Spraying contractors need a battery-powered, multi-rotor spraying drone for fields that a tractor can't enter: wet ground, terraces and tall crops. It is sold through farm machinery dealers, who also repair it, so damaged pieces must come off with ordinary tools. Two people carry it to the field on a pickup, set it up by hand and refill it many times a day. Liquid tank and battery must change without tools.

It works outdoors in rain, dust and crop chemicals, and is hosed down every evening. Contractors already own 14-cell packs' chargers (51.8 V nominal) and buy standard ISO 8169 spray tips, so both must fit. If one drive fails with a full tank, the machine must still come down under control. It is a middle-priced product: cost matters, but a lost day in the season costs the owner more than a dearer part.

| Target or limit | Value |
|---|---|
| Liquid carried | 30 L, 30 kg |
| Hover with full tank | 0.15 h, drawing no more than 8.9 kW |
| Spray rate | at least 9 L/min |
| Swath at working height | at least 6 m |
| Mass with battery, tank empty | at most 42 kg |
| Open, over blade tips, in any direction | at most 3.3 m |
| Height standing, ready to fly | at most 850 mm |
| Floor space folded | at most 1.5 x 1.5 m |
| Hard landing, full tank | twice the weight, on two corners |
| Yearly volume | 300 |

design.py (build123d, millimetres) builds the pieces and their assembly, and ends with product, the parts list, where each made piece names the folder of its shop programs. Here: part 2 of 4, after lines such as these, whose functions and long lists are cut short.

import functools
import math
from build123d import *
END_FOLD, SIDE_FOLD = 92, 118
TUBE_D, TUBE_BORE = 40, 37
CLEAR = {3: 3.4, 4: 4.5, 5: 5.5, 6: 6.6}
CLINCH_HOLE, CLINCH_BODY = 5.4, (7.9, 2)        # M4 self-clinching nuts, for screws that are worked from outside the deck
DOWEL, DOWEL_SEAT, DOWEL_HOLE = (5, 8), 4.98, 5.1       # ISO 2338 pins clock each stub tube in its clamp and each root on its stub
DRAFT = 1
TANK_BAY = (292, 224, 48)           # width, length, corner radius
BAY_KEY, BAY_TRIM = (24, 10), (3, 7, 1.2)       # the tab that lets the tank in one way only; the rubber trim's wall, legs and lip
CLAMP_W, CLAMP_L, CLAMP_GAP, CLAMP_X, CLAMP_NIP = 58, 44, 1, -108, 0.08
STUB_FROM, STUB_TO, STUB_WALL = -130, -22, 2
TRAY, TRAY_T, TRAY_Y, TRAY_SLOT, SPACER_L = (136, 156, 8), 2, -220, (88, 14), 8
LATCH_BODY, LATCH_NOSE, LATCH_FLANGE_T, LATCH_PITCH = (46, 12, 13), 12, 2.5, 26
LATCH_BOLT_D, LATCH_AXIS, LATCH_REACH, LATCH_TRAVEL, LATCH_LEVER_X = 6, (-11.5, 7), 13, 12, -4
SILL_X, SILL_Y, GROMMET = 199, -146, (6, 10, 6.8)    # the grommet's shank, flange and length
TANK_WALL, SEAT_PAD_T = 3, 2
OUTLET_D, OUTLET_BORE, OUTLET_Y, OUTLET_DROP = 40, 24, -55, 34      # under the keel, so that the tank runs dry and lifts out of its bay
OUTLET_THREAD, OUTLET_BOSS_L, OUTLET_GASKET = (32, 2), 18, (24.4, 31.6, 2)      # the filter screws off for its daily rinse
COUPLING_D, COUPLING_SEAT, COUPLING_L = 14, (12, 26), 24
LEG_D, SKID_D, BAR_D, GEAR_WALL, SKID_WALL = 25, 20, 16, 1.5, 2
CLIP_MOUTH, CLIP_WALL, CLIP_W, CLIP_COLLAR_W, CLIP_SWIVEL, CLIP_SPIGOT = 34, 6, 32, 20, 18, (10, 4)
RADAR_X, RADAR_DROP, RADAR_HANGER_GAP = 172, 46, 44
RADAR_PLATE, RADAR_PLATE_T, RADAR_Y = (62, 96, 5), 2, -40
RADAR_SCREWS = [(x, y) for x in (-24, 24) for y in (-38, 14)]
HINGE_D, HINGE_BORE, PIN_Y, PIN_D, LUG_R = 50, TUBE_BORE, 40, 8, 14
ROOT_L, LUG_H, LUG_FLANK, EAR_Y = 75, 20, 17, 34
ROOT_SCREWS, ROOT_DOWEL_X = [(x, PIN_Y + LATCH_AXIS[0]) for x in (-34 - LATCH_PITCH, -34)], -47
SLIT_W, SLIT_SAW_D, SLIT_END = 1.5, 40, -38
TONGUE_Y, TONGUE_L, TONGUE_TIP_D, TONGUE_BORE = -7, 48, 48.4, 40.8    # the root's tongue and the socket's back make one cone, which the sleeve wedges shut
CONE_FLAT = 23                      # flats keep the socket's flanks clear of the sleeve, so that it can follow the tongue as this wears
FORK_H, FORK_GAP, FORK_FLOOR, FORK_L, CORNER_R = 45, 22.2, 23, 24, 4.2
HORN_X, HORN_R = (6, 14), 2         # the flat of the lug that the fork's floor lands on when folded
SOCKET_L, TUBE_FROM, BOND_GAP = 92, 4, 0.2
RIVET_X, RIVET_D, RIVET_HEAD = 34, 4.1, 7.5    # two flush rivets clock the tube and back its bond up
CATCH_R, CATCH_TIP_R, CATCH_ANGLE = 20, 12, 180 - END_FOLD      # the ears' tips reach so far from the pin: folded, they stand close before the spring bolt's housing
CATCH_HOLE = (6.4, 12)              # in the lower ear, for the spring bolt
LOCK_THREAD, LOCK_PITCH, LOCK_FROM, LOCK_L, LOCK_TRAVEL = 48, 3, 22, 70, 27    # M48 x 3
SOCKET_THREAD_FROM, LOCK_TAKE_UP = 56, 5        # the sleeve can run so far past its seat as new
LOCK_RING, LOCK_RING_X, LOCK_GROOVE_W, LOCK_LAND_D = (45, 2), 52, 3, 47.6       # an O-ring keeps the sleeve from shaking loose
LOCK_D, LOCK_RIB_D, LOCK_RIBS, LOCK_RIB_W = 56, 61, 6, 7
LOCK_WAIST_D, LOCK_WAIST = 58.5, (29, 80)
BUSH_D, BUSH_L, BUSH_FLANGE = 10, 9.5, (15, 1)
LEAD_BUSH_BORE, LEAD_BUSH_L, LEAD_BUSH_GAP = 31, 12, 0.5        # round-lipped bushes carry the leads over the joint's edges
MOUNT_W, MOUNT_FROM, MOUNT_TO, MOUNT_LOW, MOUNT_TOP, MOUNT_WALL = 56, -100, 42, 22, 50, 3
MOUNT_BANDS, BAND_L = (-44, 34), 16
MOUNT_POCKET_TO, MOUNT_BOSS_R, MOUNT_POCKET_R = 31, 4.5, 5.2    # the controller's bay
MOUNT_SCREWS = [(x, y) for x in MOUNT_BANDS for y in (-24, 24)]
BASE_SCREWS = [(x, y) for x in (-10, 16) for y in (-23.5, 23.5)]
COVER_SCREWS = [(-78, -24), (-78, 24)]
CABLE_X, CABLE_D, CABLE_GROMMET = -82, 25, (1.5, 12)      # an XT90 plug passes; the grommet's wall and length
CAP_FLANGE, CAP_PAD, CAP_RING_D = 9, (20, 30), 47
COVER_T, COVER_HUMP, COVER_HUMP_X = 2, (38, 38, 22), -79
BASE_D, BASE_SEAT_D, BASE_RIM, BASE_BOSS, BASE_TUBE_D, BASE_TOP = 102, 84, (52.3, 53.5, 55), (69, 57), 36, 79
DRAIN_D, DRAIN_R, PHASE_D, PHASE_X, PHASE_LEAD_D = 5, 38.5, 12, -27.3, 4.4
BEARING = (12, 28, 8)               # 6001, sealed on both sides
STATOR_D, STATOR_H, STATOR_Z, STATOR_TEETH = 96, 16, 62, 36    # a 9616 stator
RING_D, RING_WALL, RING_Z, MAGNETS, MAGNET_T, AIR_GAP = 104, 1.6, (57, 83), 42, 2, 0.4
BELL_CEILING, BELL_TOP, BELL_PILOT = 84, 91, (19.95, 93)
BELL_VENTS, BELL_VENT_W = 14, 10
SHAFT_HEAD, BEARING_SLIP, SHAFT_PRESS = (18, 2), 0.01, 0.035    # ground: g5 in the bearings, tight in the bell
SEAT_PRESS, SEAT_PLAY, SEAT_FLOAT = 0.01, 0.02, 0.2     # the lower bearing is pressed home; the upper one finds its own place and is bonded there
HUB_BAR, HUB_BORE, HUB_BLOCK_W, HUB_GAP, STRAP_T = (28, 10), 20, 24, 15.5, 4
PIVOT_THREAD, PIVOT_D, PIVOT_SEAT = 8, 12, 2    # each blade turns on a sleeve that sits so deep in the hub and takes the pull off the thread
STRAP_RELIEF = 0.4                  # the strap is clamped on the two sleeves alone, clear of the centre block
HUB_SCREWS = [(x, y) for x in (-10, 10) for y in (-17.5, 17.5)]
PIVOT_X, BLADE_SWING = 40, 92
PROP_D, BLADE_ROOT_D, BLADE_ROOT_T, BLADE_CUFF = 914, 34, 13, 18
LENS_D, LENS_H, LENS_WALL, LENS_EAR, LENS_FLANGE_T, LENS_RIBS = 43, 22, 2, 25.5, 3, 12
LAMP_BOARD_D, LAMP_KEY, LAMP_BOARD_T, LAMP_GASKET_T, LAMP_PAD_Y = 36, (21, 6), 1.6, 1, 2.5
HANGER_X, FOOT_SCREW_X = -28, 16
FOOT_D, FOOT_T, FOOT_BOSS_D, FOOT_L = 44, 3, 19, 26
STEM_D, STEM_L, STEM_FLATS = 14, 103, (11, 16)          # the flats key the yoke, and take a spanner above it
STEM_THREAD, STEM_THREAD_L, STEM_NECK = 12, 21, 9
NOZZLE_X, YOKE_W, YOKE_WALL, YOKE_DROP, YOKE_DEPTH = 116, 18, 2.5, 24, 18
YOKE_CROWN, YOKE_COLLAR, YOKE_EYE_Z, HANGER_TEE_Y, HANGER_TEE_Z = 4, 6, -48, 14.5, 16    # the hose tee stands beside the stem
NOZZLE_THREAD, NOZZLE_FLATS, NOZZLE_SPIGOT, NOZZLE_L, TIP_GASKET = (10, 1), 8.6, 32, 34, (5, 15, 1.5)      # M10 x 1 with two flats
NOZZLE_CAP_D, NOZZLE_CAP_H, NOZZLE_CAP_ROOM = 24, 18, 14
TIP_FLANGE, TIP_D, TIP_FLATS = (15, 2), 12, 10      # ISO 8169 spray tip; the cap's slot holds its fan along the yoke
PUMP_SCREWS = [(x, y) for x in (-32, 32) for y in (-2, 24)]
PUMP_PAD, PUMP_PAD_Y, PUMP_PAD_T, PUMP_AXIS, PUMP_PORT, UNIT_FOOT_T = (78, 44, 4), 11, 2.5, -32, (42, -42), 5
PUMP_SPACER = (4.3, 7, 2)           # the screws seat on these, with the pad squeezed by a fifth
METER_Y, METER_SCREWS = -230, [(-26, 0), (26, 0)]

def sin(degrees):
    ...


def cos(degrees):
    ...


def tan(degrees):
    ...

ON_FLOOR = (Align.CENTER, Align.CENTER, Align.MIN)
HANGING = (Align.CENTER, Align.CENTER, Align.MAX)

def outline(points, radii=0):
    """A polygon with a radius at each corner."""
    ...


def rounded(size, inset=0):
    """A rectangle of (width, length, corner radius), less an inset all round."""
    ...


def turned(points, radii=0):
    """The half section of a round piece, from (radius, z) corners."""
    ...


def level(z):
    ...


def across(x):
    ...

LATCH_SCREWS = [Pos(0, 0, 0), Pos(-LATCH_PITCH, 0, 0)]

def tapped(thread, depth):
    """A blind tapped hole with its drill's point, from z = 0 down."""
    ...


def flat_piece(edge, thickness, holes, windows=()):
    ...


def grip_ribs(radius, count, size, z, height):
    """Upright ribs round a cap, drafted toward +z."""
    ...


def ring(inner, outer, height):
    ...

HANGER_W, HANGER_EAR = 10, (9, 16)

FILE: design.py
def make_radar_hanger():
    # a slit collar on the cross bar, which lies along x
    with BuildPart() as hanger:
        with BuildSketch(Plane.YZ):
            Circle(BAR_D / 2 + 3)
            Rectangle(HANGER_W, RADAR_DROP, align=(Align.CENTER, Align.MAX))
            Rectangle(HANGER_EAR[0], HANGER_EAR[1] + 4, align=(Align.CENTER, Align.MIN))
            Circle(BAR_D / 2, mode=Mode.SUBTRACT)
            Rectangle(1.5, 30, align=(Align.CENTER, Align.MIN), mode=Mode.SUBTRACT)
        extrude(amount=HANGER_W / 2, both=True)
        with Locations(*[Rot(0, turn, 0) * Pos(0, 0, HANGER_W / 2) for turn in (90, -90)]):
            Cone(BAR_D / 2, BAR_D / 2 + 0.6, 0.6, align=HANGING, mode=Mode.SUBTRACT)
        with Locations(Pos(0, 0, HANGER_EAR[1] - 1) * Rot(90, 0, 0)):
            Cylinder(CLEAR[3] / 2, 12, mode=Mode.SUBTRACT)
        with Locations((0, 0, -RADAR_DROP)):
            Cylinder(2.7 / 2, 14, align=ON_FLOOR, mode=Mode.SUBTRACT)
    return hanger.part


RADAR_HOLES = {CLEAR[3]: RADAR_SCREWS, 4: [(side * RADAR_HANGER_GAP / 2, -RADAR_Y) for side in (1, -1)]}


def make_radar_plate():
    return flat_piece(rounded(RADAR_PLATE), RADAR_PLATE_T, RADAR_HOLES)


# ================================================================ folding joint
HINGE_PROFILE_Y = PIN_Y + 23        # how far the extruded lug bar reaches
FAR = 70


def hinge_section(bar_height):
    """The extrusion that roots and sockets are cut from: a ring and a lug bar."""
    with BuildSketch() as section:
        Circle(HINGE_D / 2)
        Rectangle(HINGE_PROFILE_Y, bar_height, align=(Align.MIN, Align.CENTER))
        Circle(HINGE_BORE / 2, mode=Mode.SUBTRACT)
    return section.sketch


def tangent(centre, radius, other, other_radius):
    """Where the tangent that has both circles on its left touches them."""
    dx, dy = other[0] - centre[0], other[1] - centre[1]
    angle = math.atan2(dy, dx) - math.acos((radius - other_radius) / math.hypot(dx, dy))
    return [(c[0] + r * math.cos(angle), c[1] + r * math.sin(angle)) for c, r in ((centre, radius), (other, other_radius))]


def root_plan(fold):
    """The root seen along its pin: clamp ears, the lug with the horn that stops the fold, and the tongue."""
    pin, depth = (0, PIN_Y), PIN_Y - FORK_FLOOR - HORN_R
    heel, toe = ((x * cos(fold) + depth * sin(fold), PIN_Y + x * sin(fold) - depth * cos(fold)) for x in HORN_X)
    foot = (-LUG_FLANK - 2, EAR_Y)
    (a, b), land = tangent(pin, LUG_R, heel, HORN_R), tangent(heel, HORN_R, toe, HORN_R)
    (c, d), (e, _) = tangent(toe, HORN_R, pin, LUG_R), tangent(pin, LUG_R, foot, 0)
    neck, below = PIN_Y - LUG_R, -HINGE_D / 2 - 2
    with BuildSketch() as sketch:
        with BuildLine():
            Polyline(e, foot, (-ROOT_L, EAR_Y), (-ROOT_L, below), (TONGUE_L, below), (TONGUE_L, TONGUE_Y), (0, TONGUE_Y), (0, neck))
            RadiusArc((0, neck), a, -LUG_R)
            Line(a, b)
            RadiusArc(b, land[0], -HORN_R)
            Line(*land)
            RadiusArc(land[1], c, -HORN_R)
            Line(c, d)
            RadiusArc(d, e, -LUG_R)
        make_face()
        for corner in (foot, (0, TONGUE_Y), (TONGUE_L, TONGUE_Y), (0, neck)):
            fillet(sketch.vertices().sort_by_distance((*corner, 0))[0], CORNER_R)
    return sketch.sketch


FLAT_END = TONGUE_L + 1


def socket_plan():
    """The socket seen along its pin: the fork's ears, and the flat that the tongue lies on."""
    foot, neck, side = (LUG_FLANK, HINGE_D / 2 + CORNER_R), PIN_Y - LUG_R, HINGE_D / 2 + 2
    tip = ((CATCH_R - CATCH_TIP_R) * cos(CATCH_ANGLE), PIN_Y + (CATCH_R - CATCH_TIP_R) * sin(CATCH_ANGLE))
    (_, a), ramp = tangent(foot, 0, tip, CATCH_TIP_R), tangent(tip, CATCH_TIP_R, (0, PIN_Y), LUG_R)
    end, relief = FLAT_END, CORNER_R + 0.5
    with BuildSketch() as sketch:
        with BuildLine():
            Polyline((0, neck), (0, TONGUE_Y + relief), (relief, TONGUE_Y), (end, TONGUE_Y), (end, -side), (SOCKET_L, -side), (SOCKET_L, foot[1]), foot, a)
            RadiusArc(a, ramp[0], -CATCH_TIP_R)
            Line(*ramp)
            RadiusArc(ramp[1], (0, neck), -LUG_R)
        make_face()
        for corner in ((0, neck), (end, TONGUE_Y)):
            fillet(sketch.vertices().sort_by_distance((*corner, 0))[0], CORNER_R)
    return sketch.sketch


def about_arm(points, radii=0):
    """A body of revolution about the arm, from (radius, x) corners."""
    with BuildPart() as body:
        revolve(outline([(x, r) for r, x in points], radii), Axis.X)
    return body.part


TONGUE_SLOPE = (HINGE_D - TONGUE_TIP_D) / 2 / (TONGUE_L - LOCK_FROM)
TONGUE_TAPER = [(TONGUE_TIP_D / 2, TONGUE_L), (HINGE_D / 2, LOCK_FROM)]
ROOT_SEAT = [(TUBE_D / 2 + 0.8, -ROOT_L), (TUBE_D / 2, 0.8 - ROOT_L), (TUBE_D / 2, STUB_TO), (HINGE_BORE / 2, STUB_TO)]
TONGUE_TROUGH = [(TONGUE_BORE / 2 + 0.5, TONGUE_L), (TONGUE_BORE / 2, TONGUE_L - 0.5), (TONGUE_BORE / 2, 0), (HINGE_BORE / 2, 0)]       # the arm's tube lies in it


def hinge_root(fold):
    with BuildPart() as root:
        extrude(across(-ROOT_L) * hinge_section(LUG_H), ROOT_L + TONGUE_L)
        extrude(root_plan(fold), HINGE_D, both=True, mode=Mode.INTERSECT)
        add(about_arm([(0, -ROOT_L), *ROOT_SEAT, (0, STUB_TO)]), mode=Mode.SUBTRACT)
        add(about_arm([*TONGUE_TAPER, (HINGE_D / 2 + 1, LOCK_FROM), (HINGE_D / 2 + 1, TONGUE_L)]), mode=Mode.SUBTRACT)
        add(about_arm([(0, TONGUE_L), *TONGUE_TROUGH[:-1], (0, 0)]), mode=Mode.SUBTRACT)
        with Locations(Pos(ROOT_DOWEL_X, 0, 0) * Rot(90, 0, 0)):
            Cylinder(DOWEL_SEAT / 2, HINGE_D, align=ON_FLOOR, mode=Mode.SUBTRACT)
        with Locations((0, PIN_Y)):
            Cylinder(BUSH_D / 2, LUG_H, mode=Mode.SUBTRACT)
        with Locations(*ROOT_SCREWS):
            Cylinder(CLEAR[4] / 2, LUG_H, mode=Mode.SUBTRACT)
        with BuildSketch():     # the clamp's slit, as the saw leaves it
            SlotCenterPoint((-ROOT_L, SLIT_Y), (SLIT_END, SLIT_Y), SLIT_SAW_D)
        extrude(amount=SLIT_W / 2, both=True, mode=Mode.SUBTRACT)
    return root.part


SLIT_Y = TUBE_D / 2 + SLIT_SAW_D / 2 - 0.5


def make_end_hinge_root():
    return hinge_root(END_FOLD)


def make_side_hinge_root():
    return hinge_root(SIDE_FOLD)


SOCKET_CONE = [(r - 0.01, x) for r, x in TONGUE_TAPER]
SOCKET_NECK = [(LOCK_THREAD / 2, SOCKET_THREAD_FROM - 1), (LOCK_LAND_D / 2, SOCKET_THREAD_FROM - 1.4), (LOCK_LAND_D / 2, TONGUE_L + 0.4)]
SOCKET_SKIN = [(LOCK_THREAD / 2 - 1.4, SOCKET_L), (LOCK_THREAD / 2, SOCKET_L - 1.4), *SOCKET_NECK, *SOCKET_CONE, (SOCKET_CONE[1][0], LUG_FLANK)]
LOCK_GROOVE = (LOCK_RING_X - LOCK_GROOVE_W / 2, LOCK_RING_X + LOCK_GROOVE_W / 2)
CATCH_AT = Pos(0, PIN_Y, -LUG_H / 2 - LATCH_AXIS[1]) * Rot(0, 0, CATCH_ANGLE) * Pos(CATCH_R, 0, 0) * Rot(0, 90, 0)      # faces the bolt when the arm is folded
RIVET_SINK = (RIVET_HEAD - RIVET_D) / 2 / tan(60)
RIVETS = [Rot(turn, 0, 0) * Pos(RIVET_X, 0, CONE_FLAT) for turn in (0, 180)]
SOCKET_BORE = [((TUBE_D + BOND_GAP) / 2 + 0.4, SOCKET_L), ((TUBE_D + BOND_GAP) / 2, SOCKET_L - 0.4), ((TUBE_D + BOND_GAP) / 2, TUBE_FROM), (HINGE_BORE / 2, TUBE_FROM)]


def fork_slot():
    """The slot between the ears, seen from the pin's side: x along the arm, y along the pin."""
    return outline([(-2 * LUG_R, -FORK_GAP / 2), (FORK_L, -FORK_GAP / 2), (FORK_L, FORK_GAP / 2), (-2 * LUG_R, FORK_GAP / 2)], [0, 6.2, 6.2, 0])


def make_hinge_socket():
    with BuildPart() as socket:
        extrude(across(-LUG_R - 1) * hinge_section(FORK_H), LUG_R + 1 + SOCKET_L)
        add(about_arm([*SOCKET_SKIN, (FAR, LUG_FLANK), (FAR, SOCKET_L)]), mode=Mode.SUBTRACT)
        add(about_arm([(0, SOCKET_L), *SOCKET_BORE, (0, TUBE_FROM)]), mode=Mode.SUBTRACT)
        extrude(socket_plan(), HINGE_D, both=True, mode=Mode.INTERSECT)
        extrude(Plane.XZ.offset(-FORK_FLOOR) * fork_slot(), -FAR, mode=Mode.SUBTRACT)
        with Locations((0, PIN_Y)):
            Cylinder(PIN_D / 2, FORK_H, mode=Mode.SUBTRACT)
        add(about_arm([(LOCK_RING[0] / 2, LOCK_GROOVE[0]), (FAR, LOCK_GROOVE[0]), (FAR, LOCK_GROOVE[1]), (LOCK_RING[0] / 2, LOCK_GROOVE[1])]), mode=Mode.SUBTRACT)
        with Locations(*[Rot(turn, 0, 0) * Pos(LUG_FLANK, 0, CONE_FLAT) for turn in (0, 180)]):
            Box(FLAT_END - LUG_FLANK, HINGE_D, 5, align=(Align.MIN, Align.CENTER, Align.MIN), mode=Mode.SUBTRACT)
        with Locations(*RIVETS):
            Cylinder(RIVET_D / 2, CONE_FLAT, align=HANGING, mode=Mode.SUBTRACT)
            Cone(RIVET_D / 2, RIVET_HEAD / 2, RIVET_SINK, align=HANGING, mode=Mode.SUBTRACT)
        with Locations(CATCH_AT):
            Cylinder(CATCH_HOLE[0] / 2, 2 * CATCH_HOLE[1], mode=Mode.SUBTRACT)
    return socket.part


def sleeve_section():
    with BuildSketch() as section:
        Circle(LOCK_D / 2)
        with PolarLocations(LOCK_RIB_D / 2 - 3, LOCK_RIBS):
            RectangleRounded(6, LOCK_RIB_W, 2)
    return section.sketch


LOCK_TO, LOCK_THREAD_FROM = LOCK_FROM + LOCK_L, SOCKET_THREAD_FROM + LOCK_TAKE_UP
SLEEVE_BORE = [(HINGE_D / 2 + 0.6, LOCK_FROM), (HINGE_D / 2 - 0.6 * TONGUE_SLOPE, LOCK_FROM + 0.6), (TONGUE_TIP_D / 2 - 2 * TONGUE_SLOPE, TONGUE_L + 2),
               (TONGUE_TIP_D / 2 - 2 * TONGUE_SLOPE, LOCK_THREAD_FROM), (LOCK_THREAD / 2, LOCK_THREAD_FROM + 0.4), (LOCK_THREAD / 2, LOCK_TO)]
SLEEVE_NOSE = [(LOCK_D / 2 - 2, LOCK_TO), (LOCK_RIB_D / 2 + 0.5, LOCK_TO - 5)]


def make_lock_sleeve():
    with BuildPart() as sleeve:
        extrude(across(LOCK_FROM) * sleeve_section(), LOCK_L)
        add(about_arm([(0, LOCK_FROM), *SLEEVE_BORE, (0, LOCK_TO)]), mode=Mode.SUBTRACT)
        add(about_arm([*SLEEVE_NOSE, (SLEEVE_NOSE[1][0], LOCK_TO)]), mode=Mode.SUBTRACT)
        add(about_arm([(LOCK_WAIST_D / 2, LOCK_WAIST[0]), (FAR, LOCK_WAIST[0]), (FAR, LOCK_WAIST[1]), (LOCK_WAIST_D / 2, LOCK_WAIST[1])]), mode=Mode.SUBTRACT)
    return sleeve.part


# ================================================================ motor mount
def mount_section():
    with BuildSketch() as section:
        add(outline([(-MOUNT_W / 2, CLAMP_GAP / 2), (MOUNT_W / 2, CLAMP_GAP / 2), (MOUNT_W / 2, MOUNT_TOP), (-MOUNT_W / 2, MOUNT_TOP)], [0.5, 0.5, 1, 1]))
        Circle(TUBE_D / 2, mode=Mode.SUBTRACT)
    return section.sketch


def mount_pocket():
    """The controller's bay, with a boss at each screw."""
    half, start = MOUNT_W / 2 - MOUNT_WALL, MOUNT_FROM + MOUNT_WALL
    with BuildSketch() as pocket:
        add(outline([(start, -half), (MOUNT_POCKET_TO, -half), (MOUNT_POCKET_TO, half), (start, half)]))
        with Locations(*BASE_SCREWS, *COVER_SCREWS):
            Circle(MOUNT_BOSS_R, mode=Mode.SUBTRACT)
        fillet([v for v in pocket.vertices() if abs(abs(v.Y) - half) < 0.01], MOUNT_POCKET_R)
    return pocket.sketch


MOUNT_RELIEFS = [(MOUNT_FROM, MOUNT_BANDS[0] - BAND_L / 2), (MOUNT_BANDS[0] + BAND_L / 2, MOUNT_BANDS[1] - BAND_L / 2)]
MOUNT_THREAD_L, COVER_THREAD_L, LENS_THREAD_L = 12, 8, 7


def make_motor_mount():
    with BuildPart() as mount:
        extrude(across(MOUNT_FROM) * mount_section(), MOUNT_TO - MOUNT_FROM)
        for start, end in MOUNT_RELIEFS:
            with Locations(((start + end) / 2, 0, 0)):
                Box(end - start, MOUNT_W, MOUNT_LOW, align=ON_FLOOR, mode=Mode.SUBTRACT)
        extrude(level(MOUNT_LOW + MOUNT_WALL) * mount_pocket(), MOUNT_TOP, mode=Mode.SUBTRACT)
        with Locations(*BASE_SCREWS):
            Cylinder(CLEAR[4] / 2, MOUNT_TOP, align=ON_FLOOR, mode=Mode.SUBTRACT)
        with Locations((CABLE_X, 0)):
            Cylinder(CABLE_D / 2, MOUNT_TOP, align=ON_FLOOR, mode=Mode.SUBTRACT)
        with Locations(*[Pos(x, y, CLAMP_GAP / 2) * Rot(180, 0, 0) for x, y in MOUNT_SCREWS]):
            add(tapped(4, MOUNT_THREAD_L), mode=Mode.SUBTRACT)
        with Locations(*[(x, y, MOUNT_TOP) for x, y in COVER_SCREWS]):
            add(tapped(3, COVER_THREAD_L), mode=Mode.SUBTRACT)
        with Locations(Pos(MOUNT_TO, 0, LENS_EAR) * Rot(0, 90, 0)):
            add(tapped(3, LENS_THREAD_L), mode=Mode.SUBTRACT)
    return mount.part


def mount_cap_section():
    with BuildSketch() as section:
        Circle(CAP_RING_D / 2)
        Rectangle(TUBE_D + 0.4, 2 * CAP_PAD[1], mode=Mode.INTERSECT)
        RectangleRounded(MOUNT_W, 2 * CAP_FLANGE, 1)
        RectangleRounded(CAP_PAD[0], 2 * CAP_PAD[1], 1)
        Circle(TUBE_D / 2, mode=Mode.SUBTRACT)
        split(bisect_by=Plane.XZ.offset(CLAMP_GAP / 2))
    return section.sketch


CAP_FROM = MOUNT_BANDS[0] - BAND_L / 2
FOOT_SCREWS = [(HANGER_X + side * FOOT_SCREW_X, 0) for side in (1, -1)]


def make_mount_cap():
    with BuildPart() as cap:
        extrude(across(CAP_FROM) * mount_cap_section(), MOUNT_TO - CAP_FROM, dir=(1, 0, 0))
        with Locations(*MOUNT_SCREWS, *BASE_SCREWS):        # the key reaches the motor's screws through the cap
            Cylinder(CLEAR[4] / 2, CAP_FLANGE, align=HANGING, mode=Mode.SUBTRACT)
        with Locations(*FOOT_SCREWS):
            Cylinder(4 / 2, CAP_PAD[1], align=HANGING, mode=Mode.SUBTRACT)
        with Locations(Pos(MOUNT_TO, 0, -LENS_EAR) * Rot(0, 90, 0)):
            add(tapped(3, LENS_THREAD_L), mode=Mode.SUBTRACT)
    return cap.part


def cover_hump(wall):
    length, width, height = COVER_HUMP
    with BuildPart() as hump:
        extrude(Pos(COVER_HUMP_X, 0) * rounded((length, width, 6), wall), height - wall, taper=4)
        fillet(hump.faces().sort_by(Axis.Z)[-1].edges(), 4 - wall)
    return hump.part


def make_controller_cover():
    # z = 0 is the mount's top face
    with BuildPart() as cover:
        with BuildSketch():
            add(outline([(MOUNT_FROM, -MOUNT_W / 2), (-33, -MOUNT_W / 2), (-33, MOUNT_W / 2), (MOUNT_FROM, MOUNT_W / 2)], [2, 0, 0, 2]))
            Circle(BASE_SEAT_D / 2 + 0.3, mode=Mode.SUBTRACT)
            with Locations(*COVER_SCREWS):
                Circle(CLEAR[3] / 2, mode=Mode.SUBTRACT)
        extrude(amount=COVER_T)
        add(cover_hump(0))
        add(cover_hump(COVER_T), mode=Mode.SUBTRACT)
    return cover.part


# ================================================================ motor
SHAFT_R, BEARING_W = BEARING[0] / 2, BEARING[2]
LOWER_SEAT_R, UPPER_SEAT_R = (BEARING[1] - SEAT_PRESS) / 2, (BEARING[1] + SEAT_PLAY) / 2
BASE_BORE = 25
BEARING_Z = (MOUNT_TOP, BASE_TOP - BEARING_W)
BASE_UNDER = [(BASE_SEAT_D / 2, MOUNT_TOP), (BASE_SEAT_D / 2, BASE_RIM[0]), (BASE_D / 2, BASE_RIM[1]), (BASE_D / 2, BASE_RIM[2])]
BASE_OVER = [(BASE_TUBE_D / 2 - 0.6, BASE_TOP), (BASE_TUBE_D / 2, BASE_TOP - 0.6), (BASE_TUBE_D / 2, STATOR_Z), (BASE_TUBE_D / 2 + 2, STATOR_Z),
             (BASE_TUBE_D / 2 + 2, BASE_BOSS[1]), (BASE_BOSS[0] / 2, BASE_BOSS[1]), (BASE_BOSS[0] / 2, BASE_RIM[2]), (BASE_D / 2, BASE_RIM[2])]
BASE_LOWER_SEAT = [(LOWER_SEAT_R + 0.4, MOUNT_TOP), (LOWER_SEAT_R, MOUNT_TOP + 0.4), (LOWER_SEAT_R, MOUNT_TOP + BEARING_W), (BASE_BORE / 2, MOUNT_TOP + BEARING_W)]
BASE_UPPER_SEAT = [(UPPER_SEAT_R + 0.4, BASE_TOP), (UPPER_SEAT_R, BASE_TOP - 0.4), (UPPER_SEAT_R, BEARING_Z[1] - SEAT_FLOAT), (BASE_BORE / 2, BEARING_Z[1] - SEAT_FLOAT)]
DRAINS = [(DRAIN_R * cos(a), side * DRAIN_R * sin(a)) for a in (60, 90, 120) for side in (1, -1)]


def make_motor_base():
    with BuildPart() as base:
        revolve(turned(BASE_UNDER[:-1] + BASE_OVER[::-1] + BASE_UPPER_SEAT + BASE_LOWER_SEAT[::-1]), Axis.Z)
        for diameter, places in ((4, BASE_SCREWS), (DRAIN_D, DRAINS), (PHASE_D, [(PHASE_X, 0)])):
            with Locations(*places):
                Cylinder(diameter / 2, BASE_TOP, align=ON_FLOOR, mode=Mode.SUBTRACT)
    return base.part


RING_BORE_R = RING_D / 2 - RING_WALL
SPIGOT_Z = RING_Z[1] - 2.5
BELL_UNDER = [(RING_BORE_R - 0.45, SPIGOT_Z), (RING_BORE_R - 0.05, SPIGOT_Z + 0.4), (RING_BORE_R - 0.05, RING_Z[1]), (RING_D / 2, RING_Z[1]), (RING_D / 2, 85.5)]
BELL_OVER = [(BELL_PILOT[0] / 2 - 0.4, BELL_PILOT[1]), (BELL_PILOT[0] / 2, BELL_PILOT[1] - 0.4), (BELL_PILOT[0] / 2, BELL_TOP), (25, BELL_TOP), (30, 88.5), (RING_D / 2 - 1, 86.5), (RING_D / 2, 85.5)]
BELL_INSIDE = [(RING_BORE_R - 2, SPIGOT_Z), (RING_BORE_R - 2, BELL_CEILING), (SHAFT_R, BELL_CEILING)]


def make_motor_bell():
    with BuildPart() as bell:
        revolve(turned(BELL_UNDER[:-1] + BELL_OVER[::-1] + [(SHAFT_R, BELL_PILOT[1])] + BELL_INSIDE[::-1]), Axis.Z)
        with Locations(*HUB_SCREWS):
            Cylinder(4 / 2, BELL_TOP, align=ON_FLOOR, mode=Mode.SUBTRACT)
        with Locations((0, 0, BELL_CEILING)):
            with PolarLocations(RING_BORE_R, BELL_VENTS):       # the cooling air leaves between bell and magnet ring
                Box(BELL_VENT_W, BELL_VENT_W, BELL_CEILING - SPIGOT_Z, align=HANGING, mode=Mode.SUBTRACT)
    return bell.part

SHAFT_END, SHAFT_THREAD_L = MOUNT_TOP + 0.6, 10      # short of the lower bearing's face, so that the end screw clamps inner rings and spacers to the bell
SHAFT_SKIN = [(SHAFT_R - 0.5, SHAFT_END), (SHAFT_R - BEARING_SLIP / 2, SHAFT_END + 0.5), (SHAFT_R - BEARING_SLIP / 2, BELL_CEILING - 0.5),
              (SHAFT_R + SHAFT_PRESS / 2, BELL_CEILING),
              (SHAFT_R + SHAFT_PRESS / 2, BELL_PILOT[1]), (SHAFT_HEAD[0] / 2, BELL_PILOT[1]), (SHAFT_HEAD[0] / 2, BELL_PILOT[1] + SHAFT_HEAD[1])]


def make_motor_shaft():
    with BuildPart() as shaft:
        revolve(turned([(0, SHAFT_END), *SHAFT_SKIN, (0, SHAFT_SKIN[-1][1])]), Axis.Z)
        with Locations(Pos(0, 0, SHAFT_END) * Rot(180, 0, 0)):
            add(tapped(5, SHAFT_THREAD_L), mode=Mode.SUBTRACT)
    return shaft.part


BELL_SPACER = (12.1, 16, BELL_CEILING - BASE_TOP)
BEARING_SPACER = (*BELL_SPACER[:2], BEARING_Z[1] - BEARING_Z[0] - BEARING_W)


def make_bell_spacer():
    return ring(*BELL_SPACER)


def make_bearing_spacer():
    return ring(*BEARING_SPACER)


# ================================================================ propeller hub: z = 0 is the bell's top face
PIVOTS = [(PIVOT_X, 0), (-PIVOT_X, 0)]


def hub_plan():
    with BuildSketch() as sketch:
        SlotCenterToCenter(2 * PIVOT_X, HUB_BAR[0])
        RectangleRounded(2 * HUB_SCREWS[-1][0] + 10, 2 * HUB_SCREWS[-1][1] + 10, 4)
        fillet([v for v in sketch.vertices() if abs(abs(v.Y) - HUB_BAR[0] / 2) < 0.01 and abs(v.X) < PIVOT_X / 2], 4.2)
    return sketch.sketch


def hub_block():
    """The centre block, whose corners stop the blades."""
    corner = 2
    half = PIVOT_X + corner - (BLADE_ROOT_D / 2 + corner - (HUB_BLOCK_W / 2 - corner) * cos(BLADE_SWING)) / sin(BLADE_SWING)
    return rounded((2 * half, HUB_BLOCK_W, corner))


def make_propeller_hub():
    with BuildPart() as hub:
        extrude(hub_plan(), HUB_BAR[1])
        extrude(hub_block(), HUB_BAR[1] + HUB_GAP - STRAP_RELIEF)
        for diameter, places in ((HUB_BORE, [(0, 0)]), (CLEAR[4], HUB_SCREWS), (PIVOT_THREAD, PIVOTS)):
            with Locations(*places):
                Cylinder(diameter / 2, 60, mode=Mode.SUBTRACT)
        with Locations(*[(*at, HUB_BAR[1]) for at in PIVOTS]):
            Cylinder(PIVOT_D / 2, PIVOT_SEAT, align=HANGING, mode=Mode.SUBTRACT)
    return hub.part


PIVOT_SLEEVE = (PIVOT_THREAD + 0.3, PIVOT_D - 0.04, HUB_GAP + PIVOT_SEAT)
SLEEVE_END = [(PIVOT_SLEEVE[1] / 2 - 0.3, PIVOT_SLEEVE[2]), (PIVOT_SLEEVE[1] / 2, PIVOT_SLEEVE[2] - 0.3)]


def make_pivot_sleeve():
    with BuildPart() as sleeve:
        bore, outside, length = PIVOT_SLEEVE
        revolve(turned([(bore / 2, 0), (bore / 2, length), *SLEEVE_END, (outside / 2, 0)]), Axis.Z)
    return sleeve.part


def strap_plan():
    with BuildSketch() as sketch:
        SlotCenterToCenter(2 * PIVOT_X, HUB_BLOCK_W)
    return sketch.sketch


STRAP_HOLES = {PIVOT_THREAD + 0.2: PIVOTS}


def make_hub_strap():
    return flat_piece(strap_plan(), STRAP_T, STRAP_HOLES)


# ================================================================ arm-end lamp: z outward from the tube's end
LENS_SCREWS = [(LENS_EAR, 0), (-LENS_EAR, 0)]
LAMP_GASKET_HOLES = {CLEAR[3]: LENS_SCREWS, LAMP_BOARD_D - 6: [(0, 0)]}


def lens_plan():
    with BuildSketch() as sketch:
        Circle(LENS_D / 2)
        SlotCenterToCenter(2 * LENS_EAR, 10)
        fillet([v for v in sketch.vertices() if abs(abs(v.Y) - 5) < 0.01 and abs(v.X) < LENS_D / 2], 2)
    return sketch.sketch


def lamp_board_plan(play=0):
    """A disc with a tab, which keys it in the lens."""
    reach, width = LAMP_KEY[0] + play, LAMP_KEY[1] + 2 * play
    with BuildSketch() as sketch:
        Circle(LAMP_BOARD_D / 2 + play)
        Rectangle(reach, width, align=(Align.MIN, Align.CENTER))
        fillet([v for v in sketch.vertices() if abs(abs(v.Y) - width / 2) < 0.01], 1)
    return sketch.sketch


def lens_room():
    inner = LENS_D / 2 - 2 - LENS_WALL
    with BuildPart() as room:
        revolve(turned([(0, 0), (inner, 0), (inner - 1, LENS_H - LENS_WALL), (0, LENS_H - LENS_WALL)], [0, 0, 11 - LENS_WALL, 0]), Axis.Z)
        extrude(lamp_board_plan(0.2), LAMP_BOARD_T)
    return room.part


def make_lamp_lens():
    with BuildPart() as lens:
        add(flat_piece(lens_plan(), LENS_FLANGE_T, {CLEAR[3]: LENS_SCREWS}))
        revolve(turned([(0, 0), (LENS_D / 2 - 1.9, 0), (LENS_D / 2 - 3, LENS_H), (0, LENS_H)], [0, 0, 11, 0]), Axis.Z)
        add(grip_ribs(LENS_D / 2 - 2.5, LENS_RIBS, 1.3, LENS_FLANGE_T, 7))
        add(lens_room(), mode=Mode.SUBTRACT)
    return lens.part


def make_lamp_gasket():
    return flat_piece(lens_plan(), LAMP_GASKET_T, LAMP_GASKET_HOLES)


def make_lamp_board():
    return flat_piece(lamp_board_plan(), LAMP_BOARD_T, {})


# ================================================================ spray hanger: z = 0 is the foot's top face and the stem's shoulder
FOOT_SKIN = [(FOOT_BOSS_D / 2 - 1, -FOOT_L), (FOOT_BOSS_D / 2 - 0.5, 0.5 - FOOT_L), (FOOT_BOSS_D / 2, -FOOT_T - 1.5), (FOOT_BOSS_D / 2 + 1.5, -FOOT_T), (FOOT_D / 2, -FOOT_T), (FOOT_D / 2, 0)]


def make_hanger_foot():
    with BuildPart() as foot:
        revolve(turned([(STEM_THREAD / 2, -FOOT_L), *FOOT_SKIN, (STEM_THREAD / 2, 0)]), Axis.Z)
        with Locations((FOOT_SCREW_X, 0), (-FOOT_SCREW_X, 0)):
            Cylinder(CLEAR[4] / 2, FOOT_T, align=HANGING, mode=Mode.SUBTRACT)
    return foot.part


STEM_RELIEF, STEM_TAP_L = (9.6, 3), 14
STEM_STUD = [(STEM_THREAD / 2 - 1, STEM_THREAD_L), (STEM_THREAD / 2, STEM_THREAD_L - 1), (STEM_THREAD / 2, STEM_RELIEF[1]), (STEM_RELIEF[0] / 2, STEM_RELIEF[1]), (STEM_RELIEF[0] / 2, 0)]


def flatted(diameter, flats):
    """A circle with two flats, which face along y."""
    with BuildSketch() as sketch:
        Circle(diameter / 2)
        Rectangle(2 * diameter, flats, mode=Mode.INTERSECT)
    return sketch.sketch


def make_hanger_stem():
    with BuildPart() as stem:
        revolve(turned([(0, STEM_THREAD_L), *STEM_STUD, (STEM_D / 2, 0), (STEM_D / 2, -STEM_L), (0, -STEM_L)]), Axis.Z)
        with Locations(Pos(0, 0, -STEM_L) * Rot(180, 0, 0)):
            add(tapped(5, STEM_TAP_L), mode=Mode.SUBTRACT)
        with Locations(*[Rot(0, 0, turn) * Pos(0, STEM_FLATS[0] / 2, -STEM_L) for turn in (0, 180)]):
            Box(STEM_D, STEM_D, STEM_FLATS[1], align=(Align.CENTER, Align.MIN, Align.MIN), mode=Mode.SUBTRACT)
    return stem.part


YOKE_HALF = NOZZLE_X + YOKE_W / 2
YOKE_FLOOR, YOKE_RIBS, YOKE_NOTCH = 8, (32, 60, 88), (20, 6)


def yoke_under(drop, notch=False):
    """All that lies under the yoke's arch, lowered by a drop."""
    reach, crown = YOKE_HALF + 40, -YOKE_CROWN - drop
    sag = YOKE_DROP * (reach / YOKE_HALF) ** 2
    with BuildPart() as under:
        with BuildSketch(Plane.XZ):
            with BuildLine():
                ThreePointArc((-reach, crown - sag), (0, crown), (reach, crown - sag))
                Polyline((reach, crown - sag), (reach, -120), (-reach, -120), (-reach, crown - sag))
            make_face()
            if notch:
                half, depth = YOKE_NOTCH
                add(outline([(-half - 8, crown - 3), (half + 8, crown - 3), (half - 4, crown + depth), (4 - half, crown + depth)]))
        extrude(amount=60, both=True)
    return under.part


def yoke_body(wall):
    with BuildPart() as body:
        with BuildSketch(level(YOKE_EYE_Z - 4)):
            SlotOverall(2 * (YOKE_HALF - wall), YOKE_W - 2 * wall)
        extrude(amount=-YOKE_EYE_Z + 4, taper=DRAFT)
        add(yoke_under(wall), mode=Mode.INTERSECT)
        if not wall:
            fillet(body.faces().sort_by(Axis.Z)[-1].edges(), 2)
    return body.part


def yoke_room():
    # The channel under the arch, between its ribs and bosses
    with BuildPart() as room:
        add(yoke_body(YOKE_WALL))
        for x in (*YOKE_RIBS, *(-x for x in YOKE_RIBS)):
            extrude(Plane.XZ * outline([(x - 0.5, -50), (x + 0.5, -50), (x + 1, 0), (x - 1, 0)]), YOKE_W, both=True, mode=Mode.SUBTRACT)
        with Locations((0, 0, -YOKE_FLOOR)):
            Cone(4.9, 5.1, YOKE_FLOOR, align=ON_FLOOR, mode=Mode.SUBTRACT)
    return room.part


YOKE_EYE_H = -YOKE_EYE_Z - YOKE_CROWN - YOKE_DROP + 7


def yoke_eye_hole():
    """The hole whose flats key a nozzle body."""
    with BuildPart() as hole:
        loft([level(z) * flatted(NOZZLE_THREAD[0] + play, NOZZLE_FLATS + play) for z, play in ((0, 0.7), (YOKE_EYE_H, 0.2))], ruled=True)
    return hole.part


def make_hanger_yoke():
    eyes_at = [(side * NOZZLE_X, 0, YOKE_EYE_Z) for side in (1, -1)]
    with BuildPart() as eyes:
        with Locations(*eyes_at):
            Cone(7.3, 7.75, YOKE_EYE_H + 1, align=ON_FLOOR)
        add(yoke_under(YOKE_WALL / 2), mode=Mode.INTERSECT)
    with BuildPart() as yoke:
        add(yoke_body(0))
        add(yoke_under(YOKE_DEPTH, True), mode=Mode.SUBTRACT)
        loft([level(z) * flatted(STEM_D + more, STEM_FLATS[0] + more) for z, more in ((-YOKE_CROWN - 2.2, 4.8), (YOKE_COLLAR, 4.4))], ruled=True)
        add(yoke_room(), mode=Mode.SUBTRACT)
        loft([level(z) * flatted(STEM_D + play, STEM_FLATS[0] + play) for z, play in ((-YOKE_CROWN, 0.2), (YOKE_COLLAR, 0.4))], ruled=True, mode=Mode.SUBTRACT)
        Cylinder(CLEAR[5] / 2, 30, mode=Mode.SUBTRACT)
        add(eyes.part)
        with Locations(*eyes_at):
            with Locations((0, 0, YOKE_EYE_H)):
                Cone(7.1, 6.9, 8, align=HANGING)
            add(yoke_eye_hole(), mode=Mode.SUBTRACT)
    return yoke.part


# ================================================================ bought: fasteners
CAP_HEADS = {3: (5.5, 3, 2.5), 4: (7, 4, 3), 5: (8.5, 5, 4)}            # ISO 4762: head, its height, key
BUTTON_HEADS = {3: (5.7, 1.65, 2), 4: (7.6, 2.2, 2.5), 5: (9.5, 2.75, 3), 8: (14, 4.4, 5)}   # ISO 7380
LOCK_NUTS = {3: (5.5, 2.4, 4), 4: (7, 3.2, 5), 5: (8, 4.7, 6.2), 6: (10, 5.2, 7)}         # ISO 10511: flats, nut, overall


def screw(head, shank, top, key):
    with BuildPart() as body:
        revolve(turned([(0, top), *head, *shank, (0, shank[-1][1])]), Axis.Z)
        with BuildSketch(level(top)):
            RegularPolygon(key / 2, 6, major_radius=False)
        extrude(amount=-0.55 * top, mode=Mode.SUBTRACT)
    return body.part


def threaded_shank(d, length, start=0):
    return [(d / 2, start), (d / 2, 0.12 * d - length), (0.39 * d, -length)]


@functools.cache
def make_cap_screw(d, length):
    head, height, key = CAP_HEADS[d]
    return screw([(0.45 * head, height), (head / 2, 0.9 * height), (head / 2, 0)], threaded_shank(d, length), height, key)


@functools.cache
def make_button_screw(d, length):
    head, height, key = BUTTON_HEADS[d]
    return screw([(0.27 * head, height), (0.44 * head, 0.45 * height), (head / 2, 0.15 * height), (head / 2, 0)], threaded_shank(d, length), height, key)


HINGE_PIN = (FORK_H, 11)        # lengths of shoulder and thread


@functools.cache
def make_shoulder_screw(length, thread):
    # 8 mm shoulder ground to f9, M6
    shoulder = [(PIN_D / 2 - 0.015, 0), (PIN_D / 2 - 0.015, -length)]
    return screw([(6, 5.5), (6.5, 5), (6.5, 0)], shoulder + threaded_shank(6, length + thread, -length), 5.5, 4)


def make_dowel():
    with BuildPart() as pin:
        Cylinder(DOWEL[0] / 2, DOWEL[1], align=ON_FLOOR)
        chamfer(pin.edges().filter_by(GeomType.CIRCLE), DOWEL[0] / 10)
    return pin.part


def make_blind_rivet():
    # as set, through the socket's flat and the tube's wall; z = 0 is its flush face
    shank, grip = RIVET_D / 2 - 0.02, CONE_FLAT - TUBE_BORE / 2 + 0.2
    with BuildPart() as rivet:
        revolve(turned([(1, 0), (RIVET_HEAD / 2 - 0.02, 0), (shank, -RIVET_SINK), (shank, -grip), (2.7, -grip), (2.7, -grip - 1.2), (1.6, -grip - 2.4), (0, -grip - 2.4), (0, -1), (1, -1)]), Axis.Z)
    return rivet.part


def make_clinch_nut():
    return flanged_bush(4, CLINCH_HOLE, 0.9, *CLINCH_BODY)


def make_thin_nut(d, flats, height):
    with BuildPart() as nut:
        with BuildSketch():
            RegularPolygon(flats / 2, 6, major_radius=False)
            Circle(d / 2, mode=Mode.SUBTRACT)
        extrude(amount=height)
    return nut.part


def make_o_ring(bore, cord):
    with BuildPart() as seal:
        Torus((bore + cord) / 2, cord / 2)
    return seal.part


def make_tapping_screw():
    return screw([(2, 2.6), (3.5, 1.2), (3.5, 0)], threaded_shank(3.5, 13), 2.6, 2)


@functools.cache
def make_lock_nut(d):
    flats, nut, overall = LOCK_NUTS[d]
    with BuildPart() as body:
        with BuildSketch():
            RegularPolygon(flats / 2, 6, major_radius=False)
        extrude(amount=nut)
        Cylinder(0.45 * flats, overall, align=ON_FLOOR)
        Cylinder(d / 2, overall, align=ON_FLOOR, mode=Mode.SUBTRACT)
    return body.part


WAVE_PRESS = 0.1


def make_wave_spring(inner, outer, thickness, gap):
    low, high = -WAVE_PRESS, gap + WAVE_PRESS
    with BuildPart() as spring:
        revolve(turned([(outer / 2, low), (outer / 2, low + thickness), (inner / 2, high), (inner / 2, high - thickness)]), Axis.Z)
    return spring.part


def make_spacer():
    with BuildPart() as spacer:
        with BuildSketch():
            RegularPolygon(5.5 / 2, 6, major_radius=False)
            Circle(3 / 2, mode=Mode.SUBTRACT)
        extrude(amount=SPACER_L)
    return spacer.part


def flanged_bush(bore, outside, length, flange, flange_t):
    """The flange stands on z = 0, the shank points down."""
    with BuildPart() as bush:
        revolve(turned([(bore / 2, flange_t), (flange / 2, flange_t), (flange / 2, 0), (outside / 2, 0), (outside / 2, -length), (bore / 2, -length)]), Axis.Z)
    return bush.part


def make_hinge_bush():
    return flanged_bush(PIN_D + 0.04, BUSH_D + 0.05, BUSH_L, *BUSH_FLANGE)


def make_cable_grommet(hole, wall, length):
    return flanged_bush(hole - 2 * wall, hole + 0.3, length, hole + 2 * wall, 1.5)


def make_canopy_grommet():
    return flanged_bush(3.2, GROMMET[0], GROMMET[2], GROMMET[1], 1.2)


# ================================================================ bought: arms and drives
def make_arm_tube(length, roll):
    # x = 0 is the rotor's axis; the tube comes with a cable hole on top, two locating holes below, and two rivet holes at the hinge's roll
    with BuildPart() as tube:
        add(about_arm([(TUBE_BORE / 2, TUBE_FROM - length), (TUBE_D / 2, TUBE_FROM - length), (TUBE_D / 2, MOUNT_TO), (TUBE_BORE / 2, MOUNT_TO)]))
        with Locations((CABLE_X, 0)):
            Cylinder(CABLE_D / 2, TUBE_D, align=ON_FLOOR, mode=Mode.SUBTRACT)
        with Locations(*FOOT_SCREWS):
            Cylinder(CLEAR[4] / 2, TUBE_D, align=HANGING, mode=Mode.SUBTRACT)
        with Locations(Pos(RIVET_X - length, 0, 0) * Rot(roll, 0, 0)):
            Cylinder(RIVET_D / 2, 2 * TUBE_D, mode=Mode.SUBTRACT)
    return tube.part


def make_lead_bush():
    bore, outside = LEAD_BUSH_BORE / 2, TUBE_BORE / 2 + 0.03
    return about_arm([(bore, 0), (outside, 0), (outside, LEAD_BUSH_L), (bore, LEAD_BUSH_L)], [2.4, 0.4, 0.4, 2.4])


def make_latch_housing():
    (length, width, height), (y, z) = LATCH_BODY, LATCH_AXIS
    with BuildPart() as housing:
        with Locations((LATCH_NOSE - length / 2, y, 0)):
            Box(length, width, height, align=ON_FLOOR)
        fillet(housing.edges().filter_by(Axis.X).group_by(Axis.Z)[-1], 3)
        with BuildSketch():
            with Locations((-LATCH_PITCH / 2, (y + 4.5) / 2)):
                RectangleRounded(LATCH_PITCH + 10, 4.5 - y, 3)
            with Locations(*LATCH_SCREWS):
                Circle(CLEAR[4] / 2, mode=Mode.SUBTRACT)
        extrude(amount=LATCH_FLANGE_T)
        with Locations(Pos(0, y, z) * Rot(0, 90, 0)):
            Cylinder(LATCH_BOLT_D / 2 + 0.04, 2 * length, mode=Mode.SUBTRACT)
        with BuildSketch(level(z)):
            with Locations((LATCH_LEVER_X - LATCH_TRAVEL / 2, y)):
                SlotOverall(LATCH_TRAVEL + 4, 4.2)
        extrude(amount=height, mode=Mode.SUBTRACT)
    return housing.part


def make_latch_bolt():
    tip, radius = LATCH_NOSE + LATCH_REACH, LATCH_BOLT_D / 2
    with BuildPart() as bolt:
        with Locations((0, *LATCH_AXIS)):
            add(about_arm([(0, tip), (radius - 0.8, tip), (radius, tip - 0.8), (radius, tip - LATCH_BODY[0]), (0, tip - LATCH_BODY[0])]))
        with Locations((LATCH_LEVER_X, *LATCH_AXIS)):
            Cylinder(2, 8, align=ON_FLOOR)
            with Locations((0, 0, 7)):
                Cylinder(4, 10, align=ON_FLOOR)     # the lever's knob
    return bolt.part


def make_bay_trim():
    # z = 0 is the top plate's upper face
    wall, leg, lip = BAY_TRIM
    with BuildPart() as trim:
        extrude(rounded(TANK_BAY, wall - leg), lip)
        extrude(rounded(TANK_BAY), lip - leg)
        extrude(rounded(TANK_BAY, wall), leg, both=True, mode=Mode.SUBTRACT)
    return trim.part


def make_bearing_inner():
    return ring(BEARING[0], 17.1, BEARING_W)


def make_bearing_outer():
    return ring(17.2, BEARING[1], BEARING_W)


def make_stator():
    yoke_r, shoe_r = 35, STATOR_D / 2 - 1.5
    with BuildPart() as stator:
        with BuildSketch(level(STATOR_Z)):
            Circle(STATOR_D / 2)
            Circle(shoe_r, mode=Mode.SUBTRACT)
            with Locations(Rot(0, 0, 180 / STATOR_TEETH)):
                with PolarLocations(shoe_r + 1, STATOR_TEETH):
                    Rectangle(4, 1.8, mode=Mode.SUBTRACT)
            with PolarLocations((yoke_r + shoe_r) / 2, STATOR_TEETH):
                Rectangle(shoe_r - yoke_r + 1, 3)
            Circle(yoke_r)
            Circle(BASE_TUBE_D / 2 + 0.02, mode=Mode.SUBTRACT)
            with PolarLocations(26.5, 8, start_angle=22.5):
                Circle(6, mode=Mode.SUBTRACT)
        extrude(amount=STATOR_H)
        with Locations((0, 0, STATOR_Z + STATOR_H / 2)):
            with PolarLocations((yoke_r + shoe_r) / 2, STATOR_TEETH):
                Box(shoe_r - yoke_r - 2, 5.6, STATOR_H + 6)     # coils
    return stator.part


def make_magnet_ring():
    with BuildPart() as rotor:
        with Locations((0, 0, RING_Z[0])):
            add(ring(2 * RING_BORE_R, RING_D, RING_Z[1] - RING_Z[0]))
        with Locations((0, 0, STATOR_Z + STATOR_H / 2)):
            with PolarLocations(STATOR_D / 2 + AIR_GAP, MAGNETS):
                Box(MAGNET_T + 0.2, 6, STATOR_H + 2, align=(Align.MIN, Align.CENTER, Align.CENTER))
    return rotor.part


CONTROLLER, CONTROLLER_X, CONTROLLER_LIP = (95, 37, 14), -19.5, 7


def make_speed_controller():
    # potted on its heat spreader; two capacitors stand up into the cover's hump
    with BuildPart() as unit:
        extrude(Pos(CONTROLLER_X, 0) * rounded((*CONTROLLER[:2], 3)), CONTROLLER[2])
        with Locations((CABLE_X + 2, 0, CONTROLLER[2])):
            Box(28, 28, CONTROLLER_LIP, align=HANGING)      # the leads are potted in from below
        with Locations((-70, -8, CONTROLLER[2]), (-70, 8, CONTROLLER[2])):
            Cylinder(5.5, 24, align=ON_FLOOR)
    return unit.part


def make_clip_collar():
    # a tight collar for 25 mm tube about z, with the boss that the jaw is locked on at its angle
    with BuildPart() as collar:
        Cylinder(LEG_D / 2 + 4, CLIP_COLLAR_W)
        Cylinder(CLIP_COLLAR_W / 2 - 1, CLIP_SWIVEL, rotation=(0, 90, 0), align=ON_FLOOR)
        Cylinder(LEG_D / 2 - 0.15, 60, mode=Mode.SUBTRACT)
        with Locations(Pos(CLIP_SWIVEL, 0, 0) * Rot(0, 90, 0)):
            Cylinder(CLIP_SPIGOT[0] / 2 - 0.05, CLIP_SPIGOT[1], align=HANGING, mode=Mode.SUBTRACT)
    return collar.part


def make_stowage_clip(reach, facing):
    # a jaw that fits the arm's tube, which lies along y; its mouth faces the way that the arm comes from
    lip = math.sqrt(TUBE_D ** 2 - CLIP_MOUTH ** 2) / 2
    with BuildPart() as clip:
        with Locations((CLIP_SWIVEL, 0, 0)):
            for size in ((CLIP_COLLAR_W, CLIP_WALL), (CLIP_WALL, CLIP_COLLAR_W)):
                Box(reach - CLIP_SWIVEL - TUBE_D / 2 - 1, *size, align=(Align.MIN, Align.CENTER, Align.CENTER))
            Cylinder(CLIP_SPIGOT[0] / 2, 2 * CLIP_SPIGOT[1], rotation=(0, 90, 0))
        with BuildSketch(Plane.XZ):
            with Locations(Pos(reach, 0) * Rot(0, 0, facing)):
                Circle(TUBE_D / 2 + CLIP_WALL)
                Circle(TUBE_D / 2, mode=Mode.SUBTRACT)
                add(outline([(0, 0), (3 * lip, -1.5 * CLIP_MOUTH), (3 * lip, 1.5 * CLIP_MOUTH)]), mode=Mode.SUBTRACT)
        extrude(amount=CLIP_W / 2, both=True)
    return clip.part


HOSE_DROP = TUBE_D / 2 + 6.5


def double_tie(diameter, reach, hose, width):
    """Two loops about z, the second a reach along y."""
    with BuildPart() as tie:
        with BuildSketch():
            Circle(diameter / 2 + 1.4)
            with Locations((0, reach)):
                Circle(hose / 2 + 1.4)
                Circle(hose / 2, mode=Mode.SUBTRACT)
            Circle(diameter / 2, mode=Mode.SUBTRACT)
        extrude(amount=width / 2, both=True)
    return tie.part


def make_hose_tie():
    return double_tie(TUBE_D, HOSE_DROP, 8.4, 7.6)


def make_stem_tie():
    return double_tie(STEM_D, HANGER_TEE_Y, 12.9, 3.6)


# ================================================================ bought: liquid circuit
TEE_REACH, ELBOW_REACH, FITTING_GRIP = 18, 24, 12


def push_tee(run, branch, reach, play=0.1):
    """The run lies along x, the branch along z."""
    with BuildPart() as tee:
        for wall, length, mode in ((2.5, reach - 3, Mode.ADD), (1.6, reach, Mode.ADD), (play, reach, Mode.SUBTRACT)):
            Cylinder(run / 2 + wall, 2 * length, rotation=(0, 90, 0), mode=mode)
            Cylinder(branch / 2 + wall - 0.05, length, align=ON_FLOOR, mode=mode)
    return tee.part


def make_hanger_tee():
    return push_tee(6, 8, TEE_REACH)


def make_hose_tee():
    return push_tee(8, 8, TEE_REACH)


def make_suction_tee():
    return push_tee(12, 12, ELBOW_REACH, 0.02)


def make_elbow(hose):
    # the 12 mm port points to -x, the hose's to -z
    with BuildPart() as elbow:
        for radius, length, beyond, mode in ((9, ELBOW_REACH - 3, 9, Mode.ADD), (7.6, ELBOW_REACH, 0, Mode.ADD), (5.97, ELBOW_REACH, 4, Mode.SUBTRACT)):
            with Locations(Pos(beyond, 0, 0) * Rot(0, -90, 0)):
                Cylinder(radius, length + beyond, align=ON_FLOOR, mode=mode)
            Cylinder(radius - 5.9 + hose / 2, length, align=HANGING, mode=mode)
    return elbow.part


VALVE_Z = -14


BAYONET_D, BAYONET_PIN_Z = 16, 8 - NOZZLE_L
TIP_Z = -NOZZLE_L - 0.8 * TIP_GASKET[2]
NOZZLE_CAP_Z = TIP_Z - TIP_FLANGE[1] + NOZZLE_CAP_ROOM


def make_nozzle_body():
    # z = 0 is the shoulder; the diaphragm anti-drip valve points along x
    with BuildPart() as body:
        revolve(turned([(0, 0), (8.5, 0), (8.5, 12.5 - NOZZLE_L), (BAYONET_D / 2, 12.5 - NOZZLE_L), (BAYONET_D / 2, -NOZZLE_L), (0, -NOZZLE_L)]), Axis.Z)
        extrude(flatted(NOZZLE_THREAD[0], NOZZLE_FLATS), NOZZLE_SPIGOT)
        with Locations(Pos(0, 0, BAYONET_PIN_Z) * Rot(90, 0, 0)):
            Cylinder(1.5, NOZZLE_CAP_D - 3)
        with Locations((0, 0, VALVE_Z)):
            add(about_arm([(0, 0), (7, 0), (7, 13), (9.5, 13), (9.5, 15), (13, 15), (13, 25), (7, 27), (7, 38), (0, 38)]))
            add(about_arm([(0, 0), (1.5, 0), (1.5, 14), (7, 16), (7, 18), (0, 18)]), mode=Mode.SUBTRACT)
        revolve(turned([(0, NOZZLE_SPIGOT), (3, NOZZLE_SPIGOT), (3, NOZZLE_SPIGOT - FITTING_GRIP), (2, NOZZLE_SPIGOT - FITTING_GRIP), (2, -NOZZLE_L), (0, -NOZZLE_L)]), Axis.Z, mode=Mode.SUBTRACT)
    return body.part


def make_nozzle_tip():
    with BuildPart() as tip:
        Cylinder(TIP_FLANGE[0] / 2, TIP_FLANGE[1], align=HANGING)
        extrude(flatted(TIP_D, TIP_FLATS), -7)
        revolve(turned([(0, -7), (4, -7), (1.5, -11), (1.2, -15), (0, -15)]), Axis.Z)
        revolve(turned([(0, 0), (2, 0), (2, -6), (0.6, -8), (0.6, -15), (0, -15)]), Axis.Z, mode=Mode.SUBTRACT)
    return tip.part


def make_nozzle_cap():
    # z = 0 is the rim, and the cap rises from it; a quarter turn brings its windows over the body's pins
    outer = NOZZLE_CAP_D / 2
    with BuildPart() as cap:
        revolve(turned([(0, 0), (outer, 0), (outer - 0.4, NOZZLE_CAP_ROOM - 2), (TIP_D / 2 + 2, NOZZLE_CAP_H), (0, NOZZLE_CAP_H)]), Axis.Z)
        add(Rot(0, 0, 22.5) * grip_ribs(outer - 0.6, 8, 1.8, 0, NOZZLE_CAP_ROOM - 3))
        Cylinder(BAYONET_D / 2 + 0.15, NOZZLE_CAP_ROOM, align=ON_FLOOR, mode=Mode.SUBTRACT)
        extrude(flatted(TIP_D + 0.2, TIP_FLATS + 0.2), NOZZLE_CAP_H, mode=Mode.SUBTRACT)
        with Locations(Pos(0, 0, NOZZLE_CAP_Z - BAYONET_PIN_Z)):
            Box(3.2, 2 * NOZZLE_CAP_D, 3, mode=Mode.SUBTRACT)
    return cap.part


def make_pump():
    # z = 0 is the foot's top face; the head points to -y, with its inlet toward +x and its outlet toward -x
    axis = Plane((0, 0, PUMP_AXIS), x_dir=(1, 0, 0), z_dir=(0, -1, 0))
    with BuildPart() as pump:
        extrude(Pos(0, PUMP_PAD_Y) * rounded(PUMP_PAD), -UNIT_FOOT_T)
        with Locations((0, PUMP_PAD_Y, 0)):
            Box(30, PUMP_PAD[1], 10, align=HANGING)
        with Locations(axis.offset(-40)):
            Cylinder(27, 60, align=ON_FLOOR)
        extrude(axis.offset(20) * rounded((56, 54, 9)), 42)
        extrude(axis.offset(62) * rounded((38, 36, 7)), 22, taper=4)
        with Locations(*[axis.offset(62).location * Pos(x, y) for x in (-22.5, 22.5) for y in (-21.5, 21.5)], axis.offset(84).location * Pos(0, -5)):
            Cylinder(2.8, 2, align=ON_FLOOR)    # screw heads
        with Locations(Pos(0, PUMP_PORT[1], PUMP_AXIS) * Rot(0, 90, 0)):
            Cylinder(6, 2 * PUMP_PORT[0])
            Cylinder(4, 2 * PUMP_PORT[0], mode=Mode.SUBTRACT)
        room = turned([(0, -41), (4.03, -41), (4.03, -32), (23.5, -32), (23.5, 4), (4.03, 4), (4.03, 14), (15, 14), (15, 32), (0, 32)])
        revolve(axis.location * room, Axis(axis.origin, axis.z_dir), mode=Mode.SUBTRACT)
        with Locations(*PUMP_SCREWS):
            Cylinder(CLEAR[4] / 2, UNIT_FOOT_T, align=HANGING, mode=Mode.SUBTRACT)
    return pump.part


def make_pump_rotor():
    # z along the shaft: the motor's rotor, and the eccentric that works the diaphragm
    with BuildPart() as rotor:
        revolve(turned([(0, -39), (4, -39), (4, -31.9), (23, -31.9), (23, 3.9), (4, 3.9), (4, 28), (0, 28)]), Axis.Z)
        with Locations((2, 0, 22)):
            Cylinder(11, 8)
    return rotor.part


METER_AXIS, METER_PORT = PUMP_AXIS - PUMP_SPACER[2], 40


def make_flow_meter():
    # the liquid enters at -y
    with BuildPart() as meter:
        with BuildSketch():
            SlotOverall(64, 16)
            with Locations(*METER_SCREWS):
                Circle(CLEAR[4] / 2, mode=Mode.SUBTRACT)
        extrude(amount=-UNIT_FOOT_T)
        Cylinder(20, 14 - METER_AXIS, align=HANGING)
        with Locations(Pos(0, 0, METER_AXIS) * Rot(90, 0, 0)):
            Cylinder(6, 2 * METER_PORT)
            Cylinder(4, 2 * METER_PORT, mode=Mode.SUBTRACT)
    return meter.part


def make_outlet_boss():
    # z = 0 is the tank's skin, and z points out of it
    with BuildPart() as boss:
        revolve(turned([(OUTLET_BORE / 2, 0), (OUTLET_D / 2, 0), (OUTLET_D / 2, 4), (OUTLET_THREAD[0] / 2, 4), (OUTLET_THREAD[0] / 2, OUTLET_BOSS_L), (OUTLET_BORE / 2, OUTLET_BOSS_L)]), Axis.Z)
    return boss.part


FILTER_RIM, FILTER_SEAT, FILTER_BASKET = 7, OUTLET_BOSS_L + 0.8 * OUTLET_GASKET[2], 50
COUPLING = Pos(0, 0, OUTLET_DROP) * Rot(-90, 0, 0)


def make_outlet_filter():
    # a ribbed nut that carries the mesh basket and the float switch, and under it the swivelling tank half of the coupling
    nut, basket, end = OUTLET_D / 2 - 1, OUTLET_BORE / 2 - 0.2, OUTLET_DROP + 11
    with BuildPart() as unit:
        revolve(turned([(0, -FILTER_BASKET), (basket, -FILTER_BASKET), (basket, FILTER_SEAT), (OUTLET_THREAD[0] / 2, FILTER_SEAT), (OUTLET_THREAD[0] / 2, FILTER_RIM), (nut, FILTER_RIM),
                        (nut, FILTER_SEAT + 3), (11, FILTER_SEAT + 3), (11, end), (0, end)]), Axis.Z)
        add(grip_ribs(nut, 8, 1.5, FILTER_RIM, FILTER_SEAT - FILTER_RIM))
        with Locations(COUPLING):
            Cylinder(COUPLING_D / 2 + 3, COUPLING_SEAT[1], align=ON_FLOOR)
            Cylinder(COUPLING_D / 2 - 0.03, COUPLING_SEAT[1], align=ON_FLOOR, mode=Mode.SUBTRACT)
        revolve(turned([(0, 2 - FILTER_BASKET), (10, 2 - FILTER_BASKET), (10, FILTER_SEAT - 2), (7.5, FILTER_SEAT), (7.5, end - 3), (0, end - 3)]), Axis.Z, mode=Mode.SUBTRACT)
        with Locations((0, 0, -TANK_WALL)):
            for size in ((OUTLET_BORE, 11), (11, OUTLET_BORE)):
                Box(*size, FILTER_BASKET - 10, align=HANGING, mode=Mode.SUBTRACT)       # mesh windows, from the tank's floor up
    return unit.part
